We fly inspection, crop and light-transport jobs for contractors, working out of vans at field edges.
We need a heavy-lift folding quadcopter drone that one person can unpack, load and fly.

1. Volume: 50 a year.
2. Payload: 10 kg. Our load frames have four M5 holes, 228 mm across by 144 mm fore and aft. A load 400 mm high and 300 mm wide must hang clear of ground and legs.
3. Mass: 15 kg ready to fly without load. Take-off mass may not pass 25 kg, the limit of our permission.
4. Flight: 18 minutes of hover at 25 kg. Full thrust at least twice the take-off weight.
5. Battery: our own packs, 51.8 V, 18 Ah, 4.5 kg, 180 A lasting and 360 A peak. The case is 140 x 220 x 90 mm, 112 mm high over its electronics, with a 3 mm foot along both sides and a stop lug at the rear end of each.
6. Size: inside a 2.1 m square when open; inside 850 x 850 x 900 mm high when packed.
7. Packing and battery changes by hand, without tools.
8. A steadied camera that looks from 20° up to straight down. Obstacle sensing ahead, height sensing below, remote identification, and a flight stop with its own radio link.
9. A light at each rotor for work at dusk.
10. Battery voltage at 5 A for the payload, on an XT60 plug.
11. Light rain and field dust. Landings at 1 m/s with full load must bend nothing.
12. Cost aim: €9,000 each without battery, with tooling spread over four years.
13. The maker is a small aircraft builder with machining, sheet-metal and electronics benches. Its suppliers cast, forge, extrude, mould, form, print in plastic and metal, lay up composites and make circuit boards.

---

**What the load asks of the rotors**

1. *Load cases.* At 25 kg the drone weighs 245 N, so each rotor hovers at 61 N. Twice the weight needs 123 N a rotor. I design for 150 N, and use that as the load case for arms, hinges and pods.

2. *Propellers of 880 mm on a 1,400 mm diagonal.* Neighbouring shafts stand 1,400/√2 = 990 mm apart, which leaves 110 mm between tips and an open width of 1,870 mm. Hover power at equal thrust rises as diameter falls. A 760 mm propeller would need about 2.8 x 880/760 = 3.2 kW, or 970 Wh in 18 minutes; the pack holds 932 Wh.

3. *Direct drive.* I estimate 2.3 N m at 2,450 rpm in hover, or 590 W a shaft. Four of them at 85 % efficiency take 2.8 kW. The 96 mm outrunner is rated at 4 N m and peaks at 7. Full thrust takes about 5.4 N m at 3,800 rpm, so it is for bursts only. A geared motor could be smaller, but would put four gearboxes into field dust. Two 6902 bearings, 26 mm between centres, carry the shaft. The upper one sits under a lip and takes the 150 N; the lower one floats on a wave washer.

**Getting 1.9 metres into a van**

4. *Arms that fold sideways by 133°.* A plain 90° fold leaves the pods more than 1.1 m across. At 133° they lie beside the body, and the packed plan is about 740 x 700 mm. Detachable arms would pack smaller, but their power and signal plugs would be remade at every job.

5. *Folding blades.* A rigid propeller laid along its folded arm would stick out past the 850 mm box. Each blade therefore turns on a steel bush, about 103° either way, and both lie inward along the arm.

6. *A threaded collar locks each fold.* At the pin the rotor bends the arm with 150 N x 382 mm = 57 N m. Each hinge part ends in a half barrel. The collar screws over both and draws them together on a cone, so the pin isn't left to carry the bending alone. Five turns of 5 mm free it by hand. The hinge is 6061-T6: its threaded half alone would see about 33 MPa of the 276 at which it yields, the thread's notches not counted. Two disc springs and a friction washer hold a folded arm.

7. *Two tubes per arm.* The inner one is 40 x 1.2 mm aluminium, bonded 81 mm deep into the body. Its weakest place is the 8 mm hole for the mast's lead: 150 N x 520 mm = 78 N m gives 69 MPa there, about 210 MPa at the hole's edge, against a yield of 276 MPa. Fatigue at this hole and at the hinge's thread has still to be worked out before release. The outer one is bought carbon, 40 x 37 mm, to keep the swinging end light.

**Carrying battery and load under the body**

8. *One moulded half, used twice.* An open sandwich of two plates would need no mould, but would leave the electronics in the rain. The body is glass-filled nylon, with front and rear halves from the same tool; that answers the tooling part of the cost aim. The bottom plate closes it below and the canopy above; deck and bottom plate are bolted through the arm roots.

9. *Battery below, load below that.* On top, 4.5 kg would stand over the electronics and raise the centre of mass. The sheet cage lies on two cross bars bolted to fittings on the legs, and the payload holes are in the same bars, outside the cage. Battery and load thus hang from the upper legs. In steady flight each bar sees 35 MPa at its central slot. 7075-T6 leaves room for about fourteen times that before it yields.

10. *Tall splayed legs.* Carbon tubes of 18 x 15 mm put the bars' underside 444 mm above ground. Bolt heads stand 2.2 mm below that, and a flat load frame would rest on them. A 3 mm spacer is therefore bonded round each payload hole, which leaves 441 mm.

**Keeping the power where it can cool**

11. *Controller in the pod.* Each speed controller is screwed to the ceiling of an aluminium shell, which is also the motor's seat and the heat sink. The phase leads stay short, and only two power leads and one signal lead cross each fold. A coil in the outer tube holds the slack that the fold takes up.

12. *Supply.* At a drained 42 V, hover draws 2,800/42 = 67 A and full thrust about 241 A. The second is above the pack's lasting 180 A and below its 360 A peak. A keyed anti-spark plug isolates the battery. Fused outlets feed the regulator and the payload. All throttle signals pass through the termination unit.

13. *Camera at the nose.* Two gimbal motors of 0.03 N m hold a small camera near its balance, where I expect about 0.01 N m. Radar looks through the canopy's front; lidar looks down from the tail.

**Making fifty a year**

- Laser-sintered PA12: collars, clamps, leg sockets, skid tees, pod mounts, panels, camera mount. This family needs no moulds.
- Moulded glass-filled nylon: body halves and both hands of blade. Blade roots are cored, so that the nylon cools without voids.
- Turned or milled aluminium: hinges, pod shells, hubs, motor bases and caps.
- Laser-cut aluminium: cross bars and cage; the cage's panels are also bent.
- Milled carbon plate: deck, bottom plate and controller tray. In aluminium they would cost less but weigh about 0.16 kg more, and the take-off limit outranks the cost aim. Their nuts and standoffs are bonded in, because carbon doesn't flow round pressed ones.
- Vacuum-formed and painted ASA: canopy.
- Bought: stators, magnets, bearings, controllers, carbon tubes, radios, sensors, plugs and fasteners.

**Assembly and service**

1. Bond nuts and standoffs into the carbon plates. Fit the power board to the bottom plate, then the body halves and their splices. Bond the inner tubes in a jig and bolt the deck down.
2. Build the landing gear and screw it under the body.
3. Add mast clamps, hinges, outer arms and collars, then pod mounts and lamps.
4. Build each motor, join it to its shell and controller, and set it on the arm.
5. Plug in the arm leads through the deck's hatch. Close it with the controller tray, and fit the units and masts.
6. Bond the load spacers to the bars. Hang the camera, bars and cage; fit the canopy, then the propellers.
7. Slide the battery in, hang the door and plug in.

For a battery change, the plug is pulled, four thumb screws are loosened, the door lifts 4 mm and comes off, and the pack slides out.

**Check against the brief**

- Payload 10 kg: the lift is there, but see take-off mass. Load frame holes: met, 228 x 144 mm.
- Load room: met, 441 mm high and about 320 mm wide at the narrowest place, between the leg fittings at the load's top. The spacers hold a flat load frame clear of the bolt heads under the bars.
- Empty mass 15 kg: missed. I count 15.4 kg plus about 0.6 kg of wiring.
- Take-off limit 25 kg: missed with full payload, at 26.0 kg. Inside the limit the drone carries about 9.0 kg, less the parachute's mass. The aluminium cage and hinges are only part of the cause. At least 1.0 kg must come out before release. A cage moulded in carbon, with bonded nuts for the pressed ones, gives only about 0.15 kg of it, and the draft of its nested panels has to be worked out; the rest must come from body, arms, pods and landing gear, and what each can save without getting too weak has to be worked out.
- Hover 18 minutes at 25 kg: 840 of 932 Wh on paper for the drives; to be tested. The reserve is thin: the electronics take about 7 Wh, and a payload drawing 5 A throughout would take 78 more. With that draw the 18 minutes aren't shown. The buyer must say whether they include it; if so, hover power must come down.
- Thrust: 600 N, or 2.4 times the weight at 25 kg and 2.35 times at 26.0 kg; to be tested on a drained pack.
- Battery: met; the cage and rails take the pack given, with 121 mm of height for its 112 and 140.8 mm of width for its 140.
- Open size: met, 1,870 mm. Packed size: met without the parachute, about 740 x 700 x 781 mm; with it, the height must be checked against 900 mm.
- Work without tools: met. The first arm folded stops a degree short until its neighbour is folded too.
- Camera range: met, 25° up to 90° down. Sensors, identification, separate flight stop and rotor lights: met.
- Payload supply: met, fused lead with XT60 plug.
- Rain and dust: to be tested. The body is sealed and drained, but the motors are open. The pack hangs in a slotted cage, so the buyer must be asked what rain it bears.
- Landing at 1 m/s: to be tested; skids and bars are 7075-T6 for it.
- Volume of 50: met by the processes chosen.
- Cost: not costed; that has to be done against the €9,000 before release. The shared body mould and sintered small parts serve it; the carbon plates add to the cost, and the moulds for a carbon cage and the parachute will add more.
- Four rotors leave no spare: losing one ends the flight, and up to 25 kg comes down on whoever is below. Before release a parachute must be added that stops the rotors and opens by itself on such a failure and with the flight stop; its size and lowest useful height have to be worked out and tested, and its mass adds to the 1.0 kg to be saved. Lower down it can't help, so the ground below and around the drone must be kept clear of people. Neither the parachute nor these further mass savings are in the model yet: it still has an aluminium cage, and the body, arms, pods and landing gear at their full mass.

design.py (build123d, millimetres) builds the pieces and their assembly, and ends with product, the parts list, where each made piece names the folder of its shop programs. Its other words: bodies: what moves as one, the first standing still; joins: how the copies of a body hold; joints: a tree, each at 0 in the pose drawn; stops: copies that meet at the end of a range; cables: drawn only; order: each copy with the way it comes from, and how far; show: about six seconds of the product at work; carries: the load of its use; yearly: how many are made in a year; spec: the ratings, loads, sizes and flows of such a product; drives: what moves each axis; tools: tool points with their payload; balances: it walks, flies, swims or balances; tolerances: datums, sizes and fits that matter, by piece. Part 1 of 4:

FILE: design.py
"""Heavy-lift folding quadcopter: four direct-drive pods on folding tube arms, a battery cage and tall skid legs."""

import functools
import math

from build123d import *


# ---- Layout. Body and arm heights count from the arms' axis; "R" is a distance from the centre along an arm.
ARM_Z, MOTOR_R, FOLD_R = 640, 700, 318
CORNERS = ("front right", "rear right", "rear left", "front left")
ARM_ANGLES = (-45, 45, 135, 225)
ROTOR_ANGLES = (90, 95, 90, 97)
TUBE_D, SOCKET_D = 40, 46
SLIP, BOND = 0.2, 0.1
CLEAR = {2: 2.4, 3: 3.4, 4: 4.5, 5: 5.5, 6: 6.6}
TAPPING_D, TAPPING_PILOT = 2.9, 2.3
TUBE_BOLT_HOLE, CLINCH_HOLE = 4.2, {3: 4.2, 4: 5.4}

# ---- Body
PLAN = ((124, 40), (113, 110), (88, 135), (64, 162))
PLAN_CORNER, BODY_WALL, RIB, RIB_Y, BOSS_D, DRAFT = 14, 3.4, 2.6, 96, 10, 0.7
TAPER = math.tan(math.radians(DRAFT))
NOSE_Y = PLAN[-1][1]
PLATE, DECK_PLATE, FLOOR_Z, DECK_Z = 1.2, 1.5, -35.5, 23
BELLY_Z, DECK_TOP = FLOOR_Z - PLATE, DECK_Z + DECK_PLATE
RIM_LOW, RIM_HIGH = (56, 1.5), (87, 32.5)
GASKET, GASKET_INSETS = 2.4, (0.5, 2.9)
ROOT_R, ROOT_END_R, ROOT_BOLTS_R, ROOT_BORE, ROOT_LIP, ROOT_WAY, ROOT_LEAD = 88, 169, (102, 141), TUBE_D + SLIP, 3, 36, 0.6
POST_X, POST_HALF, POST_Y, INSERT_WALL, PLATE_SCREW = 48, 7, (138, 153), 4.2, (66, 140)
SEAM, SPLICE_HALF, SPLICE = 1.2, 14, 2
WINDOW_X, WINDOW_TOP = 40, -7
PANEL_X, PANEL_Z, PANEL, PANEL_SCREW_Z = 56, (BELLY_Z + SLIP, -1), 3, -18
GRILLE_RIBS, GRILLE_PITCH, GRILLE_TOP, SHIELD_X, SHIELD_KNEE, SHIELD = 9, 7, -11, 40, -14, 1.2
CHIN_X, CHIN_Y = 30, 150
DECK_END, DECK_INSET, DECK_SLOT_Y, DECK_SLOT = 124, 7.5, 52, (84, 30, 10)
GROMMETS = ((0, -118), (20, 118), (-106, 20))
HATCH, TRAY, TRAY_SCREW = (80, 56, 8), (102, 68, 5), (45, 27)  # over the power board's plugs and fuses
GROMMET_HOLE, DRAIN_D, DRAINS = 12, 3, ((30, 130), (108, 38))

# ---- Canopy
CANOPY_TOP, CANOPY_FLAT, CANOPY_BROW, CANOPY_EAVE = 74, (84, 60), (157, 44), (121, 45)
CANOPY_SHEET, CANOPY_INSET, CANOPY_DRAFT, CANOPY_EDGE, CANOPY_LIFT = 2.5, 0.8, 4, 12, 1.7
SCOOP_X, SCOOP_RADIUS, SCOOP_DEPTH = 46, 110, 2.5
CANOPY_WALL, CANOPY_SCREW_Y, CANOPY_HOLE = 0.72 * CANOPY_SHEET, 146, 4  # the sheet thins in forming
WASHER_D, WASHER_BORE, WASHER, PAINT = 7, 3.2, 0.5, 0.1  # a nylon washer seals on the paint under each screw
CANOPY_SLOPE = math.atan2(CANOPY_TOP - CANOPY_BROW[1], CANOPY_BROW[0] - CANOPY_FLAT[1])

# ---- Arms and folds. Fold sizes along x count from the pin.
INNER_WALL, OUTER_WALL = 1.2, 1.5
INNER_END, OUTER_START, SOCKET_END = -8, 40, 79.5
HINGE_D, WAY_D, SLEEVE_START, FOLD_BOLTS, BOLT_FLAT, BOLT_FLAT_RUN = 44, 38, -68, (-52, -26), 21.5, 3
PIN_Y, PIN_D, BUSH_D, FOLD_ANGLE, PIN_SHANK, PIN_THREAD = -33, 6, 8, 133, 50, 9.5
FORK_HALF, FORK_GAP, FORK_BACK, FORK_CONE_R, EAR_R, FORK_BEVEL, HINGE_FILLET = 24, 18, -18, 36, 9, 2, 6
LUG_R, LUG_HALF, LUG_START, LUG_END, LUG_FLANK, LUG_STOP, LUG_BLEND = 8, 17, 0.5, 13.5, (6, -9), 7, 70
LUG_GROOVES, LUG_GROOVE, LUG_GROOVE_DEPTH = 7, 2, 1
# Two disc springs, each pressed 0.2 flatter, put 600 N on the lug and its washer: about 2 N m holds a folded arm
FRICTION_WASHER, SPRING_D, SPRING_BORE, SPRING_SHEET, SPRING_FREE, SPRING_FITTED = FORK_GAP - LUG_HALF, 12.5, 6.2, 0.7, 1, 0.8
PIN_TOP, THRUST_D = PIN_SHANK - FORK_HALF, 10
THRUST_LENGTH = PIN_TOP - 2 * SPRING_FITTED - LUG_HALF
THREAD_D, THREAD_PITCH, THREAD_X, THREAD_EDGE, THREAD_PLAY, RELIEF_D = 48, 5, (18, 38), 0.5, 0.6, HINGE_D - 0.4  # square thread
COLLAR_D, COLLAR_START, COLLAR_END, COLLAR_RIBS, COLLAR_TURNS = 54, 15, 84, 24, 5
CONE = ((75, 22.3), (81, 20.3))
TUBE_PIN_X, TUBE_PIN, FOLD_RING_X, FOLD_CORD = 73, 4, 45, 2
LANE, UPPER_LANE, LOWER_LANE, MOTOR_LEAD, SIGNAL_LEAD = 6, 8, -8, 4.5, 3  # the leads keep clear of the bolts that cross the tubes
LINER, LINER_BORE, GRIP_D, GRIP, GRIPS_X = 8, 32, 39.5, 5, (-17, -2)  # grips: inner from the pin, outer from the motor's axis
MAST_R, MAST_D, MAST_WALL, MAST_Z, MAST_CLAMP_D, MAST_CLAMP_TOP = 180, 12, 1, (24, 96), 52, 38
SLEEVE_D, SLEEVE_BORE, MAST_WAY, SLIT = 6, 4.6, 8, 0.3  # sleeves line the holes that leads pass; a plug passes the mast's

# ---- Pods. Sizes along x count from the motor's axis.
SHELL_X, SHELL_HALF, SHELL_Z, SHELL_WALL, SHELL_CORNER = (-84, 41), 26, (12, 38), 2.4, 6
CEILING_Z, POCKET_CORNER = 34, 5.5
HUMP_X, HUMP_HALF, HUMP_TOP, HUMP_CHAMFER = (-83, -55), 22, 50, 2.5
HUMP_ROOM_X, HUMP_ROOM_HALF, HUMP_ROOM_TOP = (-80, -58), 19, 46
FIN_GROOVES, FIN_GROOVE, FIN_DEPTH = (23, 27, 31), 2, 1
SADDLE_TOP, NOTCH_HALF = 22, 19
ESC_X, ESC_HALF, ESC_FOOT, ESC_SCREWS_X, ESC_SCREW_Y = (-79, -21), 21, 26, (-53, -26), 17.5
POST_FLATS, POST_Z, POST_CUP = 5, (27.5, 32), 6  # the phase leads' terminals
SHELL_SCREWS, SHELL_SCREW_Z = (-40, 24), 17
CLAMP_D, CLAMP_START, TUBE_END, BULKHEAD = 47, -52, 12, (28, 30)
KEEL_X, KEEL_HALF, KEEL_Z = (-30, 34), 15, -36.5
PINCH_BOLTS, PINCH_Z, POD_BOLT_X = (-20, 2), -29, -10
LAMP_D, LAMP_BORE, LAMP_END, LAMP_SCREW_X, LAMP_FLUTES, LAMP_PLUG_Z, LAMP_GASKET, BOARD = 42, 38, 71, 37.5, 12, 6, 3, 1.6
LAMP_BOARD_D, LAMP_FLAT, LAMP_SEAT = LAMP_BORE - 0.6, 16.5, BULKHEAD[1] + BOARD + LAMP_GASKET * 2 / 3
LAMP_ROOF = 2  # closes the dome under the slot for the shell's end wall

# ---- Motors
BELL_D, BELL_Z, RING_TOP, RING_BORE = 104, (46, 84), 76.5, 101.3
STATOR_D, STATOR_BORE, STATOR_Z, SLOTS = 96, 74, (53, 69), 36
MAGNET_BORE, MAGNET_Z, POLES = 97, (52, 70), 40
SHAFT_D, SHAFT_HEAD_D, SHAFT_HEAD, SHAFT_SEAT_D, SHAFT_PRESS, RING_PRESS = 15, 20, 3, 15.2, 0.04, 0.06
BEARING_D, BEARING_WIDTH, BEARINGS_Z, SEAT_PLAY, JOURNAL_PRESS = 28, 7, (40, 66), 0.02, 0.005  # 6902, clearance C3
BEARING_SEAT_D, JOURNAL_D, PILOT_TOP = BEARING_D + SEAT_PLAY, SHAFT_D + JOURNAL_PRESS, BEARINGS_Z[0] - 0.5
WAVE_D, WAVE_BORE, WAVE_SHEET, WAVE_FITTED = 27.5, 24, 0.3, 1.5  # preloads the lower bearing, whose outer ring floats
CAP_FOOT, CAP_BORE, CAP_HUB_D, CAP_HUB_Z, CAP_WEB_Z, CAP_BOSS_D = 73, 98, 40, 76, 82.5, 19
VENTS, VENT_Z, VENT_CUTTER, VENT_DEPTH = 16, (77.5, 81.5), 20, 5
BASE_D, BASE_HUB_D, BASE_TOP, BASE_LIP_D, BASE_RING_BORE = 93, 32, 74.5, 24, 72
BASE_FOOT_D, BASE_FOOT_TOP, BASE_WEB_TOP, BASE_SKIRT_Z = 51, 45, 42.5, (42, 44.5)
BASE_VENTS, BASE_VENT_D, BASE_VENT_R = 24, SLEEVE_D, 42.3
BASE_HOLES, BASE_HOLE_D, BASE_HOLE_R = 12, 9, 30.5
FOOT_CIRCLE, HUB_CIRCLE, PILOT_BORE = 40, 31, 24
PHASE_ANGLES = (165, 180, 195)

# ---- Propellers. Blade rows: x from the pivot, y of leading and trailing edge, their z, thickness.
PIVOT_X, ROOT_D, ROOT_HEIGHT, NECK_HALF, NECK_END, NECK_BLEND = 35, 30, 11, 12, 20, (56, 5, 1)
HUB_Z, BRIDGE, HUB_DISC_D, HUB_POCKET, HUB_POCKET_DEPTH = (84, 92), 4.5, 44, 25, 3
WEB_X, WEB_HALF, WEB_FOOT, WAIST_HALF, WAIST_X = (16.5, 19.5), 14, HUB_Z[1] + 0.1, 7, 14.5
BLADE_BUSH_D, BUSH_PRESS, BUSH_PLAY, BUSH_HEAD_D, BUSH_HEAD, BUSH_SPIGOT, BUSH_THREAD = 9, 0.04, 0.05, 12, 2, 1.5, 12
BRIDGE_HOLE, BLADE_WASHER_D, BLADE_WASHER = 6.2, 22, 1
BLADE_PLAY, BLADE_CORD = 0.3, 1.5  # an O-ring round each washer is squeezed 23 %, and holds the blade with about 0.5 N m
BLADE_ROOM = ROOT_HEIGHT + 2 * BLADE_WASHER + BLADE_PLAY
BRIDGE_Z = (HUB_Z[1] + BLADE_ROOM, HUB_Z[1] + BLADE_ROOM + BRIDGE)
BLADE_ROWS = ((20, 11.5, -11.5, 0, 0, 10), (38, 15, -20, 2, -3, 8.5), (62, 18, -32, 4, -11, 5.5), (100, 20, -44, 6, -15, 4.4),
              (150, 20, -41, 6, -9, 4.3), (220, 18, -34, 5, -4, 4), (300, 14, -26, 4, -1, 3.2), (370, 8, -20, 3, 0, 2.2), (405, -3, -16, 2, 1, 1.4))
BLADE_EDGE, BLADE_CAMBER, GATE_FLAT = 0.8, 0.035, 0.3
# blind holes round the pivot and two slots along the neck let it cool without voids.
# The webs between the holes tie the bore to the eye's rim
CORING, CORING_R, CORING_Y, CORING_HOLES, CORING_SWEEP, CORING_FLOOR = 3, 9.4, 4.4, 6, 3, ((20, 2.2), (50, 0.3), (62, -5))
BLADE_Z = (HUB_Z[1] + BRIDGE_Z[0]) / 2
BLADE_RING_Z = (ROOT_HEIGHT + BLADE_ROOM) / 4
_web = (PIVOT_X - WEB_X[1], WEB_HALF)
BLADE_SWING = 180 - math.degrees(math.atan2(_web[1], _web[0]) + math.asin(NECK_HALF / math.hypot(*_web)))

# ---- Landing gear. "S" is a distance along a leg from the skid's axis.
SKID_X, SKID_Z, SKID_END, LEG_Y, SPLAY = 333, 15, 305, 72, 20.5
LEG_D, LEG_WALL, SKID_WALL, FITTING_D = 18, 1.5, 1, 24
LEG_FOOT_S, COUPLER_S, LEG_TOP_S = 12, 198, 620
TEE_LENGTH, TEE_TOP_S, TEE_BOLT_S = 44, 42, 28
CLAMP_S, CLAMP_BOLT_S = (452, 497), 486
SOCKET_S, SOCKET_BOLT_S = 590, 600
LEG_SCREWS_X, LEG_SCREW_Y, LEG_FLANGE = (92, 110), 16.5, 6
COUPLER_D, COUPLER_LENGTH, COUPLER_STOP = 22, 34, 2
SPLINT_BORE, SPLINT_LENGTH, COUPLER_PIN, COUPLER_PINS_S = 12, 100, 3, 10  # a tube bonded inside both legs carries the splice
CAP_D, CAP_BORE_D, CAP_LENGTH, CAP_END, CAP_GROOVES = 2 * SKID_Z, LEG_D - 0.4, 70, 5, (12, 24, 36)

# ---- Cage, at heights above the floor
CAGE_X, CAGE_Y, CAGE_Z, SHEET = 96, 133, (447, 573), 1
BEND_R, CORNER_R, CAGE_FLANGE, LID_FLANGE = 2, 5, 25, 18
END_SCREW_Y, END_SCREWS_Z, LID_SCREW_Y, LID_SCREW_Z = 120, (462, 556), 80, 561
SLOT_WIDTH, SLOT_PITCH, SLOT_LENGTH, SLOT_BRIDGE = 10, 14.5, 52, 4
LEAD_NOTCH, DOOR_DROP, FLARE, FLARE_ANGLE = (64, 30, 6), 4, 5, 15
BAR, BAR_END_X, BAR_END_HALF, BAR_MID_X, BAR_MID_HALF, BAR_SLOT = 3, 152, 9, 70, 24, (130, 20)
BAR_BOLT_X, TRAY_BOLT_X, PAYLOAD_X = 143, 83, 114
LOAD_SPACER_D, LOAD_SPACER = 10, 3
BLOCK_X, BLOCK_HALF, BLOCK_HEIGHT = 134, 12, 23
BATTERY, BATTERY_FOOT, BATTERY_PANEL = (140, 220, 90), 3, 4
RAIL_END, RAIL_FLOOR, RAIL_WALL, RAIL_PLAY, RAIL_LEAD, RAIL_POCKET = 104, 3, 3, 0.4, (10, 1.5), 3.2  # a pocket holds each nut
BATTERY_PAD, BATTERY_PAD_Z = (50, 30, 25), 42  # squeezed 28 % between pack and door

# ---- Camera mount
BOOM_HALF, BOOM_Y, BOOM, HANGER_SCREW = 38, (-192, -142), 6, (29, -48)
HANGER_HEAD, CHEEK, ROLL_ARM = 5, 4.5, 5
SHELF_Z, DAMPER, DAMPER_X, DAMPERS_Y, MOUNT_PLATE = -94, 14, 26, (-184, -164), 3
CAMERA_Y, CAMERA_Z, NECK_Y, CAMERA_ROLL = -182, -159, (-146, -141), 30
GIMBAL_D, GIMBAL_FOOT, GIMBAL_LENGTH, GIMBAL_WAY, GIMBAL_SCREWS = 28, 4, 13, 6, 8
CAMERA_X, CAMERA_D, CAMERA_SIDE = (-24, 15), 30, 19

# ---- Electrics
POWER_BOARD, POWER_CORNER, POWER_HOLES, STANDOFF = (84, 124), 4, (35, 55), 8
OUTLETS, TERMINALS, AUX_OUTLETS, SENSE_PLUG = (27, 17), (10, 52), ((2, -14), (-14, -2)), (13, 4)
XT90_PIN, XT90_HOLE, XT30_PIN, TERMINAL_HOLE = 5.45, 5.6, 2.5, 7
SOCKET_Z, SOCKET_FACE, SOCKET_SCREW, CONTACT_D, SHROUD, SHROUD_DEPTH = -20, (40, 18), 27, 10, 14, 14
PORT, RADAR_HALF, RADAR_Z = (6.4, 4), 32, (7, 33)
POWER_Z = BELLY_Z + STANDOFF
CONTROLLER, CONTROLLER_PAD = (72, 54, 17), 3

CUT = Mode.SUBTRACT
X, Y, Z = Vector(1, 0, 0), Vector(0, 1, 0), Vector(0, 0, 1)
BOTH = (1, -1)
SIN, COS = math.sin(math.radians(SPLAY)), math.cos(math.radians(SPLAY))
UP_LEG = Vector(-SIN, 0, COS)


# ---- Features that many pieces share

def span(half):
    return -half, half


def polar(radius, angle):
    return radius * math.cos(math.radians(angle)), radius * math.sin(math.radians(angle))


def four(x, y):
    return [(sx * x, sy * y) for sy in BOTH for sx in BOTH]


def rod(d, start, way, length, mode=Mode.ADD):
    """A round boss, or with CUT a hole, from start along way."""
    with BuildSketch(Plane(origin=start, z_dir=way)) as section:
        Circle(d / 2)
    extrude(section.sketch, amount=length, dir=way, mode=mode)


def cross_rod(d, middle, way, half, mode=Mode.ADD):
    rod(d, Vector(middle) - way * half, way, 2 * half, mode)


def block(x, y, z, radius=0, mode=Mode.ADD):
    """A pad, or with CUT a pocket, between the given bounds; its upright corners have the radius."""
    with BuildSketch(Plane.XY.offset(min(z))) as section:
        with Locations((sum(x) / 2, sum(y) / 2)):
            Rectangle(abs(x[1] - x[0]), abs(y[1] - y[0]))
        if radius:
            fillet(section.vertices(), radius)
    extrude(section.sketch, amount=abs(z[1] - z[0]), dir=Z, mode=mode)


def prism(points, axis, bounds, radius=0, mode=Mode.ADD):
    """A polygon extruded between bounds: (x, y) along "Z", (x, z) along "Y", (y, z) along "X"."""
    plane, way = {"Z": (Plane.XY, Z), "Y": (Plane.XZ, Y), "X": (Plane.YZ, X)}[axis]
    with BuildSketch(Plane(origin=way * min(bounds), x_dir=plane.x_dir, z_dir=plane.z_dir)) as section:
        Polygon(*points, align=None)
        if radius:
            fillet(section.vertices(), radius)
    extrude(section.sketch, amount=abs(bounds[1] - bounds[0]), dir=way, mode=mode)


def turned(points, axis=Axis.Z, mode=Mode.ADD):
    """A profile revolved: (radius, z) about Z, (x, radius) about X."""
    with BuildSketch(Plane.XZ) as profile:
        Polygon(*points, align=None)
    revolve(profile.sketch, axis, mode=mode)


def hex_socket(across, top, depth):
    with BuildSketch(Plane.XY.offset(top)) as key:
        RegularPolygon(across / 2, 6, major_radius=False)
    extrude(key.sketch, amount=-depth, mode=CUT)


def tube(d, wall, length, way=Z):
    rod(d, (0, 0, 0), way, length)
    rod(d - 2 * wall, (0, 0, 0), way, length, CUT)


def insert_hole(d, length, mouth, way):
    """The hole for a heat-set insert, with room for the screw's tip."""
    rod(d + 1, mouth, way, length + 2, CUT)


def drafted(bounds, *outlines, mode=Mode.ADD):
    """Outlines on the parting plane z = 0, drawn to both bounds with draft: a boss narrows away from the plane, a hole widens."""
    halves = []
    for outline in outlines:
        for end in bounds:
            way = (Z * end).normalized()
            with BuildPart() as half:
                extrude(outline, amount=abs(end), dir=way)
                draft(half.faces().filter_by(Axis.Z, reverse=True), Plane(origin=(0, 0, 0), z_dir=way), -DRAFT if mode == CUT else DRAFT)
            halves.append(half.part)
    add(halves, mode=mode)


def strip(a, b, width, radius=0):
    """A rectangle from a to b."""
    with BuildSketch() as outline:
        with Locations((Vector(a) + Vector(b)) / 2):
            Rectangle(math.dist(a, b), width, math.degrees(math.atan2(b[1] - a[1], b[0] - a[0])))
        if radius:
            fillet(outline.vertices(), radius)
    return outline.sketch


def disc(d, at=(0, 0)):
    with BuildSketch() as outline:
        with Locations(at):
            Circle(d / 2)
    return outline.sketch


def lead_in(d, mouth, way, size=0.6):
    add(Solid.make_cone(d / 2 + size, d / 2, size, Plane(origin=mouth, z_dir=way)), mode=CUT)


# ---- Body

def plan(inset):
    """The body's outline seen from above, set in by inset."""
    side = [*[(x, -y) for x, y in reversed(PLAN)], *PLAN]
    with BuildSketch() as outline:
        Polygon(*side, *[(-x, -y) for x, y in side], align=None)
        if inset:
            offset(amount=-inset, kind=Kind.INTERSECTION)
        fillet(outline.vertices(), PLAN_CORNER - inset)
    return outline.sketch


def rim_profile(drop):
    """Front view of the rim, which dips at nose and tail."""
    right = [(x, z - drop) for x, z in (RIM_LOW, RIM_HIGH, (PLAN[0][0] + 10, RIM_HIGH[1]))]
    return [(-x, z) for x, z in reversed(right)] + right


def canopy_screw(x, side=1, under=0):
    """A point on the canopy's end slope, or so far under it, and the slope's normal."""
    normal = Vector(0, side * math.sin(CANOPY_SLOPE), math.cos(CANOPY_SLOPE))
    z = CANOPY_TOP - (CANOPY_SCREW_Y - CANOPY_FLAT[1]) * math.tan(CANOPY_SLOPE)
    return Vector(x, side * CANOPY_SCREW_Y, z) - normal * under, normal


LEG_SCREWS = [(x, LEG_Y + s * LEG_SCREW_Y) for x in LEG_SCREWS_X for s in BOTH]
ROOT_BOLTS = [polar(r, a) for a in ARM_ANGLES for r in ROOT_BOLTS_R]


BOSSES = [(s * x, y) for s in BOTH for x, y in (*LEG_SCREWS, PLATE_SCREW)]
PANEL_FALL = -PANEL_SCREW_Z * TAPER
# Mouth, direction, diameter and depth of the holes for the inserts of canopy, panel and radar
BODY_HOLES = [*[(seat, -normal, 4, INSERT_WALL + 2) for seat, normal in (canopy_screw(s * POST_X, under=CANOPY_WALL) for s in BOTH)],
              *[(Vector(s * POST_X, NOSE_Y, PANEL_SCREW_Z), -Y, 4, NOSE_Y - POST_Y[0] + 2) for s in BOTH]]


def canopy_post(x):
    """Hollow from below; its top follows the canopy."""
    seat, normal = canopy_screw(x, under=CANOPY_WALL)
    knee = seat + X.cross(normal) * -3.5
    with BuildPart() as post:
        drafted((FLOOR_Z, CANOPY_TOP), strip((x, POST_Y[0]), (x, POST_Y[1]), 2 * POST_HALF, 2.5))
        split(bisect_by=Plane(origin=seat, z_dir=normal), keep=Keep.BOTTOM)
        split(bisect_by=Plane(origin=knee, z_dir=Y * 0.6 + Z), keep=Keep.BOTTOM)
        with BuildPart(mode=CUT):
            extrude(Pos(0, 0, FLOOR_Z) * strip((x, POST_Y[0] + INSERT_WALL - 0.4), (x, POST_Y[1] - 2.4), 2 * POST_HALF - 4.8, 1.5),
                    amount=CANOPY_TOP - FLOOR_Z, taper=DRAFT)
            split(bisect_by=Plane(origin=seat - normal * INSERT_WALL, z_dir=normal), keep=Keep.BOTTOM)
    return post.part


def arm_socket(angle):
    with BuildPart() as socket:
        drafted(span(SOCKET_D), strip(polar(ROOT_R - ROOT_LIP, angle), polar(ROOT_END_R, angle), SOCKET_D + 2))
        rod(SOCKET_D, (0, 0, 0), Vector(*polar(1, angle)), ROOT_END_R + 1, Mode.INTERSECT)
    return socket.part


@functools.cache
def body_moulding():
    """The rear half of the frame, parted on the arms' plane, with its sockets still solid."""
    wall, rim, leg_y, tie_y, far = (FLOOR_Z, RIM_HIGH[1] + 1), rim_profile(0), LEG_Y - LEG_SCREW_Y, PLATE_SCREW[1] + 1, NOSE_Y + 10
    both = lambda a, b, width: [strip((s * a[0], a[1]), (s * b[0], b[1]), width) for s in BOTH]
    with BuildPart() as p:
        drafted(wall, plan(0))
        drafted(wall, plan(BODY_WALL), mode=CUT)
        prism([*rim, (rim[-1][0], 50), (rim[0][0], 50)], "Y", span(far), mode=CUT)
        prism([(SEAM, 0), (SEAM + 50 * TAPER, 50), (-far, 50), (-far, -50), (SEAM + 50 * TAPER, -50)], "X", span(far), mode=CUT)
        prism([(-WINDOW_X, WINDOW_TOP), (WINDOW_X, WINDOW_TOP), (WINDOW_X + 1, -50), (-WINDOW_X - 1, -50)], "Y", (POST_Y[1], far), 3, CUT)
        add([*[arm_socket(a) for a in ARM_ANGLES[1:3]], *[canopy_post(s * POST_X) for s in BOTH]])
        # a beam between the sockets; ribs under them and to the bosses; pads for the panel's inserts
        drafted((-1, DECK_Z - 0.5), strip((5 - RIB_Y, RIB_Y), (RIB_Y - 5, RIB_Y), RIB))
        drafted((FLOOR_Z, 1), *both(polar(ROOT_BOLTS_R[0], 45), polar(ROOT_BOLTS_R[1] + 15, 45), RIB),
                *both((LEG_SCREWS_X[0], leg_y), (PLAN[0][0] - 4, leg_y), RIB),
                *both((POST_X + POST_HALF - 1, tie_y), (PLATE_SCREW[0] + 14, tie_y), RIB),
                *both((POST_X, NOSE_Y - INSERT_WALL - 0.3), (POST_X, NOSE_Y - 1.5), 9))
        drafted((PANEL_SCREW_Z + 6, 0.5), *both((POST_X, POST_Y[1] - 1), (POST_X, NOSE_Y - 2), RIB))
        drafted((FLOOR_Z, DECK_Z), *[disc(BOSS_D, at) for at in ROOT_BOLTS[2:6]])
        drafted((FLOOR_Z, 2), *[disc(BOSS_D, at) for at in BOSSES])
        drafted((FLOOR_Z, DECK_Z), *[disc(CLEAR[4] - 0.2, at) for at in ROOT_BOLTS[2:6]], mode=CUT)
        drafted((FLOOR_Z, 2), *[disc(4.1, at) for at in BOSSES], mode=CUT)
        with Locations(*[(x, y, FLOOR_Z) for x, y in BOSSES]):
            Cylinder(2.5, 2 * 9, mode=CUT)
    return p.part


def make_body_half():
    """Front and rear half are the same piece."""
    point, r, start = math.tan(math.radians(90 - 118 / 2)), ROOT_BORE / 2, ROOT_R - ROOT_LIP - 1
    with BuildPart() as bore:
        turned([(start, 0), (start, ROOT_WAY / 2), (ROOT_R, ROOT_WAY / 2), (ROOT_R, r), (ROOT_END_R - ROOT_LEAD, r), (ROOT_END_R + 1, r + ROOT_LEAD + 1),
                (ROOT_END_R + 1, 0)], Axis.X)
    with BuildPart() as p:
        add(body_moulding())
        add([Rot(0, 0, a) * bore.part for a in ARM_ANGLES[1:3]], mode=CUT)
        add([Solid.make_cylinder(d / 2, depth + 1, Plane(origin=mouth - way, z_dir=way)) + Solid.make_cone(d / 2, 0, d / 2 * point,
                Plane(origin=mouth + way * depth, z_dir=way))
             for mouth, way, d, depth in BODY_HOLES], mode=CUT)
    return p.part


def make_seam_splice():
    """Bonded across the joint of the body's halves: its fin fills the joint, and its strap laps both walls"""
    inner, low, high = PLAN[0][0] - BODY_WALL - BOND, FLOOR_Z, RIM_HIGH[1]
    drafted_face = lambda at, s=1: [(s * (at + abs(z) * TAPER), z) for z in (low, 0, high)]
    with BuildPart() as p:
        prism([*drafted_face(inner), (inner - SPLICE, high), (inner - SPLICE, low)], "Y", span(SPLICE_HALF))
        prism([*drafted_face(SEAM - BOND), *reversed(drafted_face(SEAM - BOND, -1))], "X", (inner - 1, PLAN[0][0] - GASKET_INSETS[0]))
    return p.part


def make_bottom_plate():
    with BuildPart() as p:
        with BuildSketch():
            add(plan(0.5))
            with Locations(*ROOT_BOLTS, *[(x, s * y) for x, y in BOSSES for s in BOTH]):
                Circle(CLEAR[4] / 2, mode=CUT)
            with Locations(*four(CHIN_X, CHIN_Y)):
                Circle(CLINCH_HOLE[4] / 2, mode=CUT)
            with Locations(*four(*POWER_HOLES)):
                Circle(CLINCH_HOLE[3] / 2, mode=CUT)
            with Locations(*GROMMETS):
                Circle(GROMMET_HOLE / 2, mode=CUT)
            with Locations(*[at for drain in DRAINS for at in four(*drain)]):
                Circle(DRAIN_D / 2, mode=CUT)
        extrude(amount=PLATE)
    return p.part


def make_deck():
    """Electronics deck with a hatch, two cable slots and lightening holes"""
    with BuildPart() as p:
        with BuildSketch():
            add(plan(DECK_INSET))
            Rectangle(2 * PLAN[0][0], 2 * DECK_END, mode=Mode.INTERSECT)
            with Locations(*ROOT_BOLTS):
                Circle(CLEAR[4] / 2, mode=CUT)
            with Locations((0, DECK_SLOT_Y), (0, -DECK_SLOT_Y)):
                RectangleRounded(*DECK_SLOT, mode=CUT)
            RectangleRounded(*HATCH, mode=CUT)
            with Locations(*four(*TRAY_SCREW)):
                Circle(CLINCH_HOLE[3] / 2, mode=CUT)
            with Locations(*four(92, 52), *four(58, 102)[:3]):
                Circle(14, mode=CUT)
            with GridLocations(0, 198, 1, 2):
                RectangleRounded(46, 26, 8, mode=CUT)
        extrude(amount=DECK_PLATE)
    return p.part


def make_controller_tray():
    """Shuts the deck's hatch, and lifts off with the flight controller on it"""
    with BuildPart() as p:
        with BuildSketch():
            RectangleRounded(*TRAY)
            with Locations(*four(*TRAY_SCREW)):
                Circle(CLEAR[3] / 2, mode=CUT)
            with GridLocations(30, 0, 2, 1):
                RectangleRounded(22, 32, 5, mode=CUT)
        extrude(amount=PLATE)
    return p.part


def end_panel():
    """What nose and tail panel share: a plate that laps the bottom plate's edge, a spigot that fills the body's window, and two screw holes."""
    prism([(-PANEL_X + 6, PANEL_Z[0]), (PANEL_X - 6, PANEL_Z[0]), (PANEL_X, PANEL_Z[0] + 8), (PANEL_X, PANEL_Z[1]), (-PANEL_X, PANEL_Z[1]),
           (-PANEL_X, PANEL_Z[0] + 8)], "Y", (0, PANEL), 2)
    x, low, high = WINDOW_X - SLIP, FLOOR_Z + SLIP, WINDOW_TOP - SLIP
    prism([(-x, low), (x, low), (x, high), (-x, high)], "Y", (-BODY_WALL, 0), 3)
    block(span(x), (-BODY_WALL, 0), (low, low + 3))
    prism([(-x + 2, low + 2), (x - 2, low + 2), (x - 2, high - 2), (-x + 2, high - 2)], "Y", (-BODY_WALL, 0), 1, CUT)
    for s in BOTH:
        rod(7, (s * POST_X, 0, PANEL_SCREW_Z), -Y, PANEL_FALL - 0.03)
        cross_rod(CLEAR[3], (s * POST_X, 0, PANEL_SCREW_Z), Y, PANEL, CUT)


def make_nose_panel():
    """A raised shield widens toward the rim's corners, and carries the ribs."""
    side = [(SHIELD_X, PANEL_Z[0]), (SHIELD_X, SHIELD_KNEE), (PANEL_X - 2, PANEL_Z[1] - 2), (PANEL_X - 2, PANEL_Z[1])]
    with BuildPart() as p:
        end_panel()
        prism([*side, *[(-x, z) for x, z in reversed(side)]], "Y", (PANEL, PANEL + SHIELD))
        with GridLocations(GRILLE_PITCH, 0, GRILLE_RIBS, 1):
            with Locations((0, PANEL + SHIELD + 1, (PANEL_Z[0] + GRILLE_TOP) / 2)):
                Box(GRILLE_PITCH / 2, 2, GRILLE_TOP - PANEL_Z[0])
    return p.part


def make_tail_panel():
    """Carries the battery socket"""
    x, z = SOCKET_FACE[0] / 2 + SLIP, SOCKET_FACE[1] / 2 + SLIP
    with BuildPart() as p:
        end_panel()
        prism([(-x, SOCKET_Z - z), (x, SOCKET_Z - z), (x, SOCKET_Z + z), (-x, SOCKET_Z + z)], "Y", (0, PANEL), 3, CUT)
        for s in BOTH:
            rod(CLEAR[3], (s * SOCKET_SCREW, 0, SOCKET_Z), Y, PANEL, CUT)
    return p.part


@functools.cache
def canopy_form(under, foot):
    """The faceted dome from the height foot up, so far under the canopy's outer face."""
    draft = math.tan(math.radians(CANOPY_DRAFT))
    facets = [(Z * CANOPY_TOP, Z), canopy_screw(0),
              (Vector(CANOPY_FLAT[0], 0, CANOPY_TOP), Vector(CANOPY_TOP - CANOPY_EAVE[1], 0, CANOPY_EAVE[0] - CANOPY_FLAT[0])),
              (Vector(0, NOSE_Y - CANOPY_INSET, RIM_LOW[1]), Y + Z * draft), (Vector(PLAN[0][0] - CANOPY_INSET, 0, RIM_HIGH[1]), X + Z * draft)]
    rim = [Vector(x, y, min(RIM_HIGH[1], RIM_LOW[1] + x - RIM_LOW[0])) for x, y in PLAN]
    for a, b in zip(rim, rim[1:]):
        out = (b - a).cross(Z).normalized()
        facets.append((a - out * CANOPY_INSET, (b - a).cross(Z - out * draft)))
    with BuildPart() as form:
        block(span(150), span(200), (foot, CANOPY_TOP + 10))
        for point, normal in facets:
            for sx in BOTH if abs(normal.X) > 0.01 else (1,):
                for sy in BOTH if abs(normal.Y) > 0.01 else (1,):
                    n = Vector(sx * normal.X, sy * normal.Y, normal.Z).normalized()
                    split(bisect_by=Plane(origin=Vector(sx * point.X, sy * point.Y, point.Z) - n * under, z_dir=n), keep=Keep.BOTTOM)
        fillet([e for e in form.edges() if e.center().Z > foot + 1], CANOPY_EDGE - under)
        for s in BOTH:
            cross_rod(2 * (SCOOP_RADIUS + under), (s * SCOOP_X, 0, CANOPY_TOP - SCOOP_DEPTH + SCOOP_RADIUS), Y, NOSE_Y, CUT)
    return form.part


def make_canopy():
    with BuildPart() as p:
        add(canopy_form(0, -5))
        add(canopy_form(CANOPY_WALL, -6), mode=CUT)
        edge = rim_profile(-CANOPY_LIFT)
        prism([*edge, (edge[-1][0], -10), (edge[0][0], -10)], "Y", span(NOSE_Y + 1), mode=CUT)
        for sx, sy in four(1, 1):
            cross_rod(CANOPY_HOLE, *canopy_screw(sx * POST_X, sy), 3, CUT)
    return p.part


def make_canopy_gasket():
    with BuildPart() as p:
        extrude(plan(GASKET_INSETS[0]) - plan(GASKET_INSETS[1]), amount=CANOPY_TOP, dir=Z)
        prism(rim_profile(-GASKET) + rim_profile(0)[::-1], "Y", span(NOSE_Y + 1), mode=Mode.INTERSECT)
    return p.part


# ---- Arms

INNER_LENGTH = FOLD_R + INNER_END - ROOT_R
OUTER_LENGTH = MOTOR_R + TUBE_END - FOLD_R - OUTER_START
INNER_HOLES = [(r - ROOT_R, Z) for r in ROOT_BOLTS_R] + [(FOLD_R + x - ROOT_R, Y) for x in FOLD_BOLTS]


def make_inner_tube():
    with BuildPart() as p:
        tube(TUBE_D, INNER_WALL, INNER_LENGTH, X)
        for x, way in INNER_HOLES:
            cross_rod(TUBE_BOLT_HOLE, X * x, way, TUBE_D, CUT)
        rod(MAST_WAY, X * (MAST_R - ROOT_R), Z, TUBE_D, CUT)
    return p.part


def make_outer_tube():
    with BuildPart() as p:
        tube(TUBE_D, OUTER_WALL, OUTER_LENGTH, X)
        cross_rod(TUBE_PIN + BOND, X * (TUBE_PIN_X - OUTER_START), Y, TUBE_D, CUT)
        cross_rod(TUBE_BOLT_HOLE, X * (OUTER_LENGTH - TUBE_END + POD_BOLT_X), Y, TUBE_D, CUT)
    return p.part


def square_groove(radii, width, start, turns):
    """The turns of a right-hand groove on X; the first starts toward -y, with its middle at start."""
    with BuildPart() as turn:
        with BuildLine() as path:
            Helix(THREAD_PITCH, THREAD_PITCH, radii[0])
        with BuildSketch(Plane.XZ):
            with Locations((sum(radii) / 2, 0)):
                Rectangle(radii[1] - radii[0], width)
        sweep(path=path.line, is_frenet=True)
    return [Plane(origin=X * (start + k * THREAD_PITCH), x_dir=-Y, z_dir=X) * turn.part for k in range(turns)]


# Turned profiles, as (x, radius) from the free end inward
THREAD_START, TUBE_SEAT, CONE_SLOPE = THREAD_X[0] - THREAD_PITCH / 2, (TUBE_D + SLIP) / 2, (CONE[1][1] - CONE[0][1]) / (CONE[1][0] - CONE[0][0])
SLEEVE_PROFILE = [(SLEEVE_START, HINGE_D / 2 - 1), (SLEEVE_START + 8, HINGE_D / 2), (FORK_BACK, HINGE_D / 2), (-EAR_R, FORK_CONE_R)]
BARREL_PROFILE = [(THREAD_X[1], THREAD_D / 2 - THREAD_EDGE), (THREAD_X[1] - THREAD_EDGE, THREAD_D / 2), (THREAD_X[0], THREAD_D / 2),
                  (THREAD_X[0], RELIEF_D / 2), (EAR_R, RELIEF_D / 2)]
SOCKET_PROFILE = [(SOCKET_END, CONE[0][1] + (SOCKET_END - CONE[0][0]) * CONE_SLOPE), (CONE[0][0] + (HINGE_D / 2 - CONE[0][1]) / CONE_SLOPE, HINGE_D / 2),
                  (LUG_END, HINGE_D / 2)]
SLEEVE_BORE_PROFILE = [(SLEEVE_START, TUBE_SEAT + 0.4), (SLEEVE_START + 0.4, TUBE_SEAT), (INNER_END, TUBE_SEAT), (INNER_END, WAY_D / 2)]
SOCKET_BORE_PROFILE = [(SOCKET_END, TUBE_SEAT + 0.3), (SOCKET_END - 0.3, TUBE_SEAT), (OUTER_START, TUBE_SEAT), (OUTER_START, WAY_D / 2)]
FORK_FLOOR, HINGE_REACH = -FORK_HALF, 55


def neck_fillet(radius, x):
    """Middle, at that x, of a fillet that touches a round end on the pin."""
    return x, PIN_Y + math.sqrt((radius + HINGE_FILLET) ** 2 - x * x)


EAR_FILLET, LUG_FILLET = neck_fillet(EAR_R, HINGE_FILLET), neck_fillet(LUG_R, LUG_START - HINGE_FILLET)


def make_fixed_hinge():
    """Sleeve, fork and the threaded half barrel away from the pin. The fork's floor stops the folded arm."""
    with BuildPart() as p:
        turned([*SLEEVE_PROFILE, (-EAR_R, HINGE_REACH), (EAR_R, HINGE_REACH), *reversed(BARREL_PROFILE), (THREAD_X[1], WAY_D / 2),
                *reversed(SLEEVE_BORE_PROFILE)], Axis.X)
        for turn in square_groove((HINGE_D / 2, THREAD_D / 2 + 1), THREAD_PITCH / 2, THREAD_START, 5):
            add(turn, mode=CUT)
        # the flange is round beside the barrel, and runs out flat into the ears
        with BuildSketch(Plane.YZ.offset(FORK_BACK)):
            Circle(HINGE_REACH + 1)
            Circle(FORK_HALF, mode=CUT)
            Rectangle(HINGE_REACH + 2, 2 * FORK_HALF, align=(Align.MAX, Align.CENTER), mode=CUT)
        extrude(amount=EAR_R - FORK_BACK, mode=CUT)
        with BuildSketch(Plane.XY.offset(-FORK_HALF - 1)):
            Polygon((0, 0), (0, EAR_FILLET[1]), EAR_FILLET, (0, PIN_Y), (-EAR_R - 1, PIN_Y), (-EAR_R - 1, -HINGE_REACH - 1),
                    (THREAD_X[1] + 1, -HINGE_REACH - 1), (THREAD_X[1] + 1, 0), align=None)
            with Locations(EAR_FILLET):
                Circle(HINGE_FILLET)
            with Locations((0, PIN_Y)):
                Circle(EAR_R, mode=CUT)
        extrude(amount=2 * FORK_HALF + 2, mode=CUT)
        prism([(FORK_BACK, FORK_FLOOR), (-FORK_BEVEL, FORK_FLOOR), (0, FORK_FLOOR + FORK_BEVEL), (0, 0), (EAR_R + 1, 0), (EAR_R + 1, -HINGE_REACH),
               (FORK_BACK, -HINGE_REACH)], "Z", span(FORK_GAP), mode=CUT)
        rod(PIN_D, Y * PIN_Y, -Z, FORK_HALF, CUT)
        rod(THRUST_D, Y * PIN_Y, Z, FORK_HALF, CUT)
        for s in BOTH:
            block((FOLD_BOLTS[0] - BOLT_FLAT_RUN - HINGE_FILLET, FOLD_BOLTS[1] + BOLT_FLAT_RUN + HINGE_FILLET), (s * BOLT_FLAT, s * (BOLT_FLAT + 15)), span(8),
                  HINGE_FILLET, CUT)
        for x in FOLD_BOLTS:
            cross_rod(CLEAR[4], X * x, Y, HINGE_D, CUT)
    return p.part


def unfolded(x, y):
    """Where a point of the folded lug, counted from the pin, lies with the arm open."""
    c, s = polar(1, FOLD_ANGLE)
    return x * c - y * s, PIN_Y + x * s + y * c


# From its round end the lug runs straight to the flat that lies on the fork's floor, and on by two flanks to the barrel.
_floor, (_cos, _sin) = FORK_FLOOR - PIN_Y, polar(1, LUG_BLEND)
LUG_OUTLINE = [unfolded(*polar(LUG_R, LUG_BLEND)), unfolded((LUG_R - _floor * _sin) / _cos, _floor), unfolded(-LUG_STOP, _floor),
               (LUG_FLANK[0], PIN_Y + LUG_FLANK[1]), (LUG_END, PIN_Y)]
LUG_GROOVES_Z = [2 * LUG_GROOVE * (k - (LUG_GROOVES - 1) / 2) for k in range(LUG_GROOVES)]


def make_moving_hinge():
    """Lug, the plain half barrel on the pin's side, and the tube's socket with the cone that the collar presses."""
    r = HINGE_D / 2
    with BuildPart() as p:
        with BuildSketch(Plane.YZ.offset(-LUG_R)) as section:
            Circle(r)
            Rectangle(HINGE_REACH, 2 * LUG_HALF, align=(Align.MAX, Align.CENTER))
            fillet([v for v in section.vertices() if -r < v.X < -1], HINGE_FILLET)
        extrude(amount=LUG_END + LUG_R)
        with BuildSketch(Plane.XY.offset(-r)):
            Polygon((LUG_START, r), (LUG_START, LUG_FILLET[1]), LUG_FILLET, (0, PIN_Y), *LUG_OUTLINE, (LUG_END, r), align=None)
            with Locations(LUG_FILLET):
                Circle(HINGE_FILLET, mode=CUT)
            with Locations((0, PIN_Y)):
                Circle(LUG_R)
        extrude(amount=HINGE_D, mode=Mode.INTERSECT)
        turned([(LUG_END, 0), (SOCKET_END, 0), *SOCKET_PROFILE], Axis.X)
        turned([(0, 0), (SOCKET_END, 0), *SOCKET_BORE_PROFILE, (0, WAY_D / 2)], Axis.X, CUT)
        block((0, THREAD_X[1] + SLIP), (0, HINGE_D), span(HINGE_D), mode=CUT)
        cross_rod(BUSH_D, Y * PIN_Y, Z, LUG_HALF, CUT)
        cross_rod(TUBE_PIN + BOND, X * TUBE_PIN_X, Y, HINGE_D, CUT)
        a, b = Vector(LUG_OUTLINE[-2]), Vector(LUG_OUTLINE[-1])
        for z in LUG_GROOVES_Z:
            extrude(Pos(0, 0, z) * strip(tuple(a * 1.5 - b * 0.5), tuple(b * 1.3 - a * 0.3), 2 * LUG_GROOVE_DEPTH), amount=LUG_GROOVE / 2, both=True, mode=CUT)
    return p.part


def make_collar():
    """Screws onto the fixed half barrel, and draws the moving half against it by the cone."""
    r, start, bore, thread_end = COLLAR_D / 2, COLLAR_START, CONE[0][1], THREAD_X[1] + 2
    near, far, root = FOLD_RING_X - 0.7 * FOLD_CORD, FOLD_RING_X + 0.7 * FOLD_CORD, HINGE_D / 2 + 0.85 * FOLD_CORD
    with BuildPart() as p:
        turned([(start, bore), (start, r), (thread_end, r), (thread_end, bore)], Axis.X)
        for turn in square_groove((bore - 1, (THREAD_D + THREAD_PLAY) / 2), THREAD_PITCH / 2 + THREAD_PLAY, THREAD_START - THREAD_PITCH / 2, 6):
            add(turn, mode=CUT)
        turned([(start, r - 1), (start, r), (start + 1, r + 1), (start + 6, r + 1), (start + 7, r), (COLLAR_END - 16, r), (COLLAR_END - 1, r - 4), (COLLAR_END, r - 5),
                (COLLAR_END, CONE[1][1]), *reversed(CONE), (far, bore), (far, root), (near, root), (near, bore), (thread_end, bore), (thread_end, r - 1)], Axis.X)
        with BuildSketch(Plane.YZ.offset(start + 11)):
            with PolarLocations(r, COLLAR_RIBS):
                Rectangle(2, 3.2)
        extrude(amount=41)
        lead_in(2 * bore, X * start, X, 1.5)
        turned([(far + 4, bore), (far + 6, r - 2.8), (COLLAR_END - 17, r - 2.8), (COLLAR_END - 12, bore)], Axis.X, CUT)
    return p.part


def bush(d, bore, length, edge=0.3):
    turned([(bore / 2, 0), (d / 2 - edge, 0), (d / 2, edge), (d / 2, length - edge), (d / 2 - edge, length), (bore / 2, length)])


HINGE_BUSH_D, HINGE_BUSH_LENGTH, THRUST_SLEEVE_D = BUSH_D - 0.05, 2 * LUG_HALF - 0.4, THRUST_D - 0.04


def make_hinge_bush():
    with BuildPart() as p:
        bush(HINGE_BUSH_D, PIN_D, HINGE_BUSH_LENGTH)
    return p.part


def make_thrust_sleeve():
    """Slides in the upper ear, and passes the springs' force to the lug"""
    with BuildPart() as p:
        bush(THRUST_SLEEVE_D, PIN_D, THRUST_LENGTH, 0.2)
    return p.part


def make_friction_washer():
    with BuildPart() as p:
        tube(2 * LUG_R, LUG_R - (PIN_D + SLIP) / 2, FRICTION_WASHER)
    return p.part


def make_disc_spring():
    """DIN 2093 A 12.5 at its free height, rim on z = 0."""
    with BuildPart() as p:
        turned([(SPRING_D / 2, 0), (SPRING_D / 2, SPRING_SHEET), (SPRING_BORE / 2, SPRING_FREE), (SPRING_BORE / 2, SPRING_FREE - SPRING_SHEET)])
    return p.part


def make_fold_liner():
    """Rounds the mouth of each hinge half, and keeps the leads from between the half barrels."""
    with BuildPart() as p:
        tube(WAY_D - BOND, (WAY_D - BOND - LINER_BORE) / 2, LINER, X)
        fillet([e for e in p.edges().filter_by(GeomType.CIRCLE) if e.radius < WAY_D / 2 - 1], 2.5)
    return p.part


def make_lead_grip():
    """A slit rubber plug that holds an arm's three leads, and shuts the tube against rain."""
    with BuildPart() as p:
        rod(GRIP_D, (0, 0, 0), X, GRIP)
        for y, z, d in ((LANE, UPPER_LANE, MOTOR_LEAD), (-LANE, UPPER_LANE, MOTOR_LEAD), (0, LOWER_LANE, SIGNAL_LEAD)):
            rod(d, (0, y, z), X, GRIP, CUT)
            block((0, GRIP), (y - SLIT / 2, y + SLIT / 2), (z, 3 * z), mode=CUT)
    return p.part


MAST_PINCH_Y = -29


def make_mast_clamp():
    with BuildPart() as p:
        cross_rod(MAST_CLAMP_D, (0, 0, 0), X, 10.5)
        chamfer(p.edges().filter_by(GeomType.CIRCLE), 2)
        cross_rod(MAST_CLAMP_D - 5, (0, 0, 0), X, 5.5, CUT)
        rod(MAST_D + 7, (0, 0, 0), Z, MAST_CLAMP_TOP)
        block(span(6), (MAST_PINCH_Y - 5.5, -18), (-10, 7), 3)
        cross_rod(TUBE_D + SLIP, (0, 0, 0), X, 11, CUT)
        block(span(11), (MAST_PINCH_Y - 7, 0), span(0.75), mode=CUT)
        cross_rod(CLEAR[4], Y * MAST_PINCH_Y, Z, 8, CUT)
        rod(9, (0, MAST_PINCH_Y, 7), Z, 15, CUT)
        with BuildSketch(Plane(origin=(0, MAST_PINCH_Y, -7), z_dir=-Z)) as trap:
            RegularPolygon((7 + SLIP) / 2, 6, major_radius=False)
        extrude(trap.sketch, amount=15, mode=CUT)
        rod(MAST_D + SLIP, Z * MAST_Z[0], Z, 20, CUT)
        lead_in(MAST_D + SLIP, Z * MAST_CLAMP_TOP, -Z)
        rod(MAST_WAY, (0, 0, 0), Z, MAST_Z[0], CUT)
    return p.part


def make_mast():
    with BuildPart() as p:
        tube(MAST_D, MAST_WALL, MAST_Z[1] - MAST_Z[0])
    return p.part


def make_puck_seat():
    """z = 0 at the mast's top."""
    with BuildPart() as p:
        turned([(MAST_D / 2 + 0.1, -12), (7.5, -12), (8, -9), (20, -7.5), (20, -6), (8, -6), (8, 0), (MAST_D / 2 + 0.1, 0)])
    return p.part


# ---- Pods

ESC_SCREWS = [(x, s * ESC_SCREW_Y) for x in ESC_SCREWS_X for s in BOTH]
PHASES = [polar(BASE_VENT_R, a) for a in PHASE_ANGLES]

def make_pod_shell():
    """Motor seat and the speed controller's heat sink, milled from solid"""
    inner_x, inner_half = (SHELL_X[0] + SHELL_WALL, SHELL_X[1] - SHELL_WALL), SHELL_HALF - SHELL_WALL
    with BuildPart() as p:
        block(SHELL_X, span(SHELL_HALF), SHELL_Z, SHELL_CORNER)
        block(HUMP_X, span(HUMP_HALF), (SHELL_Z[1], HUMP_TOP), SHELL_CORNER)
        chamfer(p.edges().group_by(Axis.Z)[-1], HUMP_CHAMFER)
        rod(BEARING_D - 0.05, Z * SHELL_Z[1], Z, PILOT_TOP - SHELL_Z[1])
        chamfer([e for e in p.edges() if abs(e.center().Z - PILOT_TOP) < 0.01 and e.geom_type == GeomType.CIRCLE], 0.3)
        block(inner_x, span(inner_half), (SHELL_Z[0], CEILING_Z), POCKET_CORNER, CUT)
        block(HUMP_ROOM_X, span(HUMP_ROOM_HALF), (CEILING_Z, HUMP_ROOM_TOP), POCKET_CORNER, CUT)
        block((SHELL_X[0], SHELL_X[0] + 12), span(NOTCH_HALF), (SHELL_Z[0], SADDLE_TOP + SLIP), mode=CUT)
        for s in BOTH:
            for z in FIN_GROOVES:
                block(SHELL_X, (s * SHELL_HALF, s * (SHELL_HALF - FIN_DEPTH)), (z, z + FIN_GROOVE), mode=CUT)
        rod(PILOT_BORE, Z * CEILING_Z, Z, 10, CUT)
        with Locations(Plane(origin=Z * CEILING_Z, z_dir=-Z)), PolarLocations(FOOT_CIRCLE / 2, 4, 45):
            CounterSinkHole(CLEAR[4] / 2, 4.5, 5, 90)
        for d, spots in ((SLEEVE_D, PHASES), (3, ESC_SCREWS)):
            for at in spots:
                rod(d, (*at, CEILING_Z), Z, 5, CUT)
        for x in SHELL_SCREWS:
            cross_rod(CLEAR[4], (x, 0, SHELL_SCREW_Z), Y, SHELL_HALF, CUT)
    return p.part


def make_pod_mount():
    """Tube clamp, floor of the shell and seat of the lamp."""
    r, half, end = CLAMP_D / 2, SHELL_HALF - SHELL_WALL - SLIP, SHELL_X[1]
    with BuildPart() as p:
        rod(CLAMP_D, X * CLAMP_START, X, end - CLAMP_START)
        for x in (-32, 14):
            rod(CLAMP_D + 4, X * x, X, 5)
        block((SHELL_X[0], end), span(SHELL_HALF), (SHELL_Z[0], SADDLE_TOP + 5), mode=CUT)
        block(SHELL_X, span(SHELL_HALF), (SHELL_Z[0] - 3, SHELL_Z[0]), SHELL_CORNER)
        block((SHELL_X[0] + SHELL_WALL + SLIP, end - SHELL_WALL - SLIP), span(half), (SHELL_Z[0], SADDLE_TOP), POCKET_CORNER)
        block((SHELL_X[0], SHELL_X[0] + 8), span(NOTCH_HALF - SLIP), (SHELL_Z[0], SADDLE_TOP))
        for s in BOTH:
            for x in ((-74, -47), (-33, 8)):
                prism([(s * 20.5, 12), (s * 20.5, SADDLE_TOP), (s * 6, SADDLE_TOP), (s * 14, 18), (s * 19, 12)], "X", x, mode=CUT)
        # keel with the pinch bolts, and its foot
        prism([(CLAMP_START + 6, -18), (KEEL_X[0] - 6, -30), (KEEL_X[0], KEEL_Z), (KEEL_X[1] - 3, KEEL_Z), (KEEL_X[1], -30), (KEEL_X[1], -18)], "Y",
              span(KEEL_HALF))
        block((KEEL_X[0] - 4, KEEL_X[1] - 4), span(KEEL_HALF + 2), (KEEL_Z - 2.5, KEEL_Z), 3)
        block((TUBE_END + 4, KEEL_X[1] - 7), span(KEEL_HALF - 3), (KEEL_Z - 2.5, -r), 2, CUT)
        for x in ((KEEL_X[0] - 1, PINCH_BOLTS[0] - 5), (PINCH_BOLTS[0] + 5, PINCH_BOLTS[1] - 5)):
            block(x, span(KEEL_HALF - 3), (KEEL_Z - 2.5, -r - 0.5), 2, CUT)
        cross_rod(11, X * POD_BOLT_X, Y, r + 0.5)
        cross_rod(7, X * LAMP_SCREW_X, Y, r)
        rod(TUBE_D + SLIP, X * SHELL_X[0], X, TUBE_END - SHELL_X[0], CUT)
        lead_in(TUBE_D + SLIP, X * SHELL_X[0], X, 0.5)
        rod(TUBE_D - 4, X * TUBE_END, X, BULKHEAD[0] - TUBE_END, CUT)
        rod(TUBE_D, X * (TUBE_END + 3), X, BULKHEAD[0] - TUBE_END - 3, CUT)
        block((TUBE_END, BULKHEAD[0]), span(12), (0, SADDLE_TOP), 3, CUT)
        rod(LAMP_BORE - 8, X * BULKHEAD[0], X, 5, CUT)
        rod(LAMP_BORE, X * BULKHEAD[1], X, end - BULKHEAD[1], CUT)
        block((BULKHEAD[1], BULKHEAD[1] + BOARD), span(10), (-LAMP_BORE / 2 - 1, -LAMP_FLAT - SLIP))  # keys the lamp board
        block((CLAMP_START, TUBE_END), span(0.75), (KEEL_Z - 3, 0), mode=CUT)
        block((TUBE_END - 1, TUBE_END), span(r + 2), (KEEL_Z - 3, -8), mode=CUT)
        cross_rod(CLEAR[4], X * POD_BOLT_X, Y, r + 1, CUT)
        cross_rod(TAPPING_D + SLIP, X * LAMP_SCREW_X, Y, r + 1, CUT)
        for x in PINCH_BOLTS:
            cross_rod(CLEAR[4], (x, 0, PINCH_Z), Y, KEEL_HALF, CUT)
        for s in BOTH:
            for x in SHELL_SCREWS:
                insert_hole(4, 6, (x, s * half, SHELL_SCREW_Z), -Y * s)
    return p.part


def make_lamp_dome():
    start, r, spigot = SHELL_X[1], LAMP_D / 2, LAMP_BORE / 2 - SLIP
    with BuildPart() as p:
        rod(LAMP_D, X * start, X, LAMP_END - start)
        fillet(p.edges().sort_by(Axis.X)[-1], 15)
        prism([(start, 10), (start, 33), (start + 9, 33), (start + 19, 10)], "Y", span(13))
        fillet(p.edges().filter_by(Axis.X).group_by(Axis.Z)[-1], 4)
        for y in (-7, 0, 7):
            prism([(start, 10), (start + 8, 31), (start + 11.5, 31), (start + 21, 10)], "Y", (y - 1.5, y + 1.5))
        with BuildPart() as flutes:
            rod(LAMP_D + 1.2, X * (start + 1), X, LAMP_END - start - 0.8)
            fillet(flutes.edges().sort_by(Axis.X)[-1], 15)
            with BuildSketch(Plane.YZ.offset(start)):
                with PolarLocations(r - 5, LAMP_FLUTES, 180 / LAMP_FLUTES):
                    Rectangle(14, 1.8)
            extrude(amount=LAMP_END, mode=Mode.INTERSECT)
        for x in (start + 5, start + 11):
            turned([(x - 1.5, r - 1), (x - 1.5, r), (x, r + 0.8), (x + 1.5, r), (x + 1.5, r - 1)], Axis.X)
        rod(2 * spigot, X * LAMP_SEAT, X, start - LAMP_SEAT)
        block((start - SHELL_WALL - SLIP, start), span(r), (SHELL_Z[0] - SLIP, r), mode=CUT)
        with BuildPart(mode=CUT):
            rod(LAMP_BORE - 8, X * LAMP_SEAT, X, start + 2 - LAMP_SEAT)
            split(bisect_by=Plane.XY.offset(SHELL_Z[0] - SLIP - LAMP_ROOF), keep=Keep.BOTTOM)
        with BuildPart(mode=CUT) as room:
            rod(LAMP_D - 4, X * (start + 2), X, LAMP_END - start - 4)
            fillet(room.edges().sort_by(Axis.X)[-1], 13)
            prism([(start + 2, 10), (start + 2, 30), (start + 7.5, 30), (start + 16, 10)], "Y", span(10))
        for s in BOTH:
            block((LAMP_SEAT + 0.5, start), (s * 8.5, s * (spigot - 2)), span(3.2))
            rod(TAPPING_PILOT, (LAMP_SCREW_X, s * 10, 0), Y * s, r, CUT)  # blind, so that no water passes the gasket
    return p.part


def make_lamp_gasket():
    with BuildPart() as p:
        tube(LAMP_BOARD_D, (LAMP_BOARD_D - LAMP_BORE + 8) / 2, LAMP_GASKET)
    return p.part


def make_lamp_board():
    with BuildPart() as p:
        rod(LAMP_BOARD_D, (0, 0, 0), Z, BOARD)
        split(bisect_by=Plane(origin=Y * -LAMP_FLAT, z_dir=Y))
    return p.part


def make_speed_controller():
    """Screwed to the shell's ceiling, clear of the motor's screws. The phase terminals sit in its pockets, and are screwed to it from below."""
    with BuildPart() as p:
        block(ESC_X, span(ESC_HALF), (ESC_FOOT, CEILING_Z), POCKET_CORNER)
        for y in (-11, 0, 11):
            rod(10, (-69, y, CEILING_Z), Z, 11)
        for at in ESC_SCREWS + PHASES:
            rod(CLEAR[3], (*at, ESC_FOOT), Z, CEILING_Z - ESC_FOOT, CUT)
        for at in PHASES:
            rod(SLEEVE_D + 2 * SLIP, (*at, POST_Z[1]), Z, CEILING_Z - POST_Z[1], CUT)
        with BuildSketch(Plane.XY.offset(POST_Z[0])):
            with Locations(*PHASES):
                RegularPolygon((POST_FLATS + SLIP) / 2, 6, major_radius=False)
        extrude(amount=POST_Z[1] - POST_Z[0], mode=CUT)
    return p.part
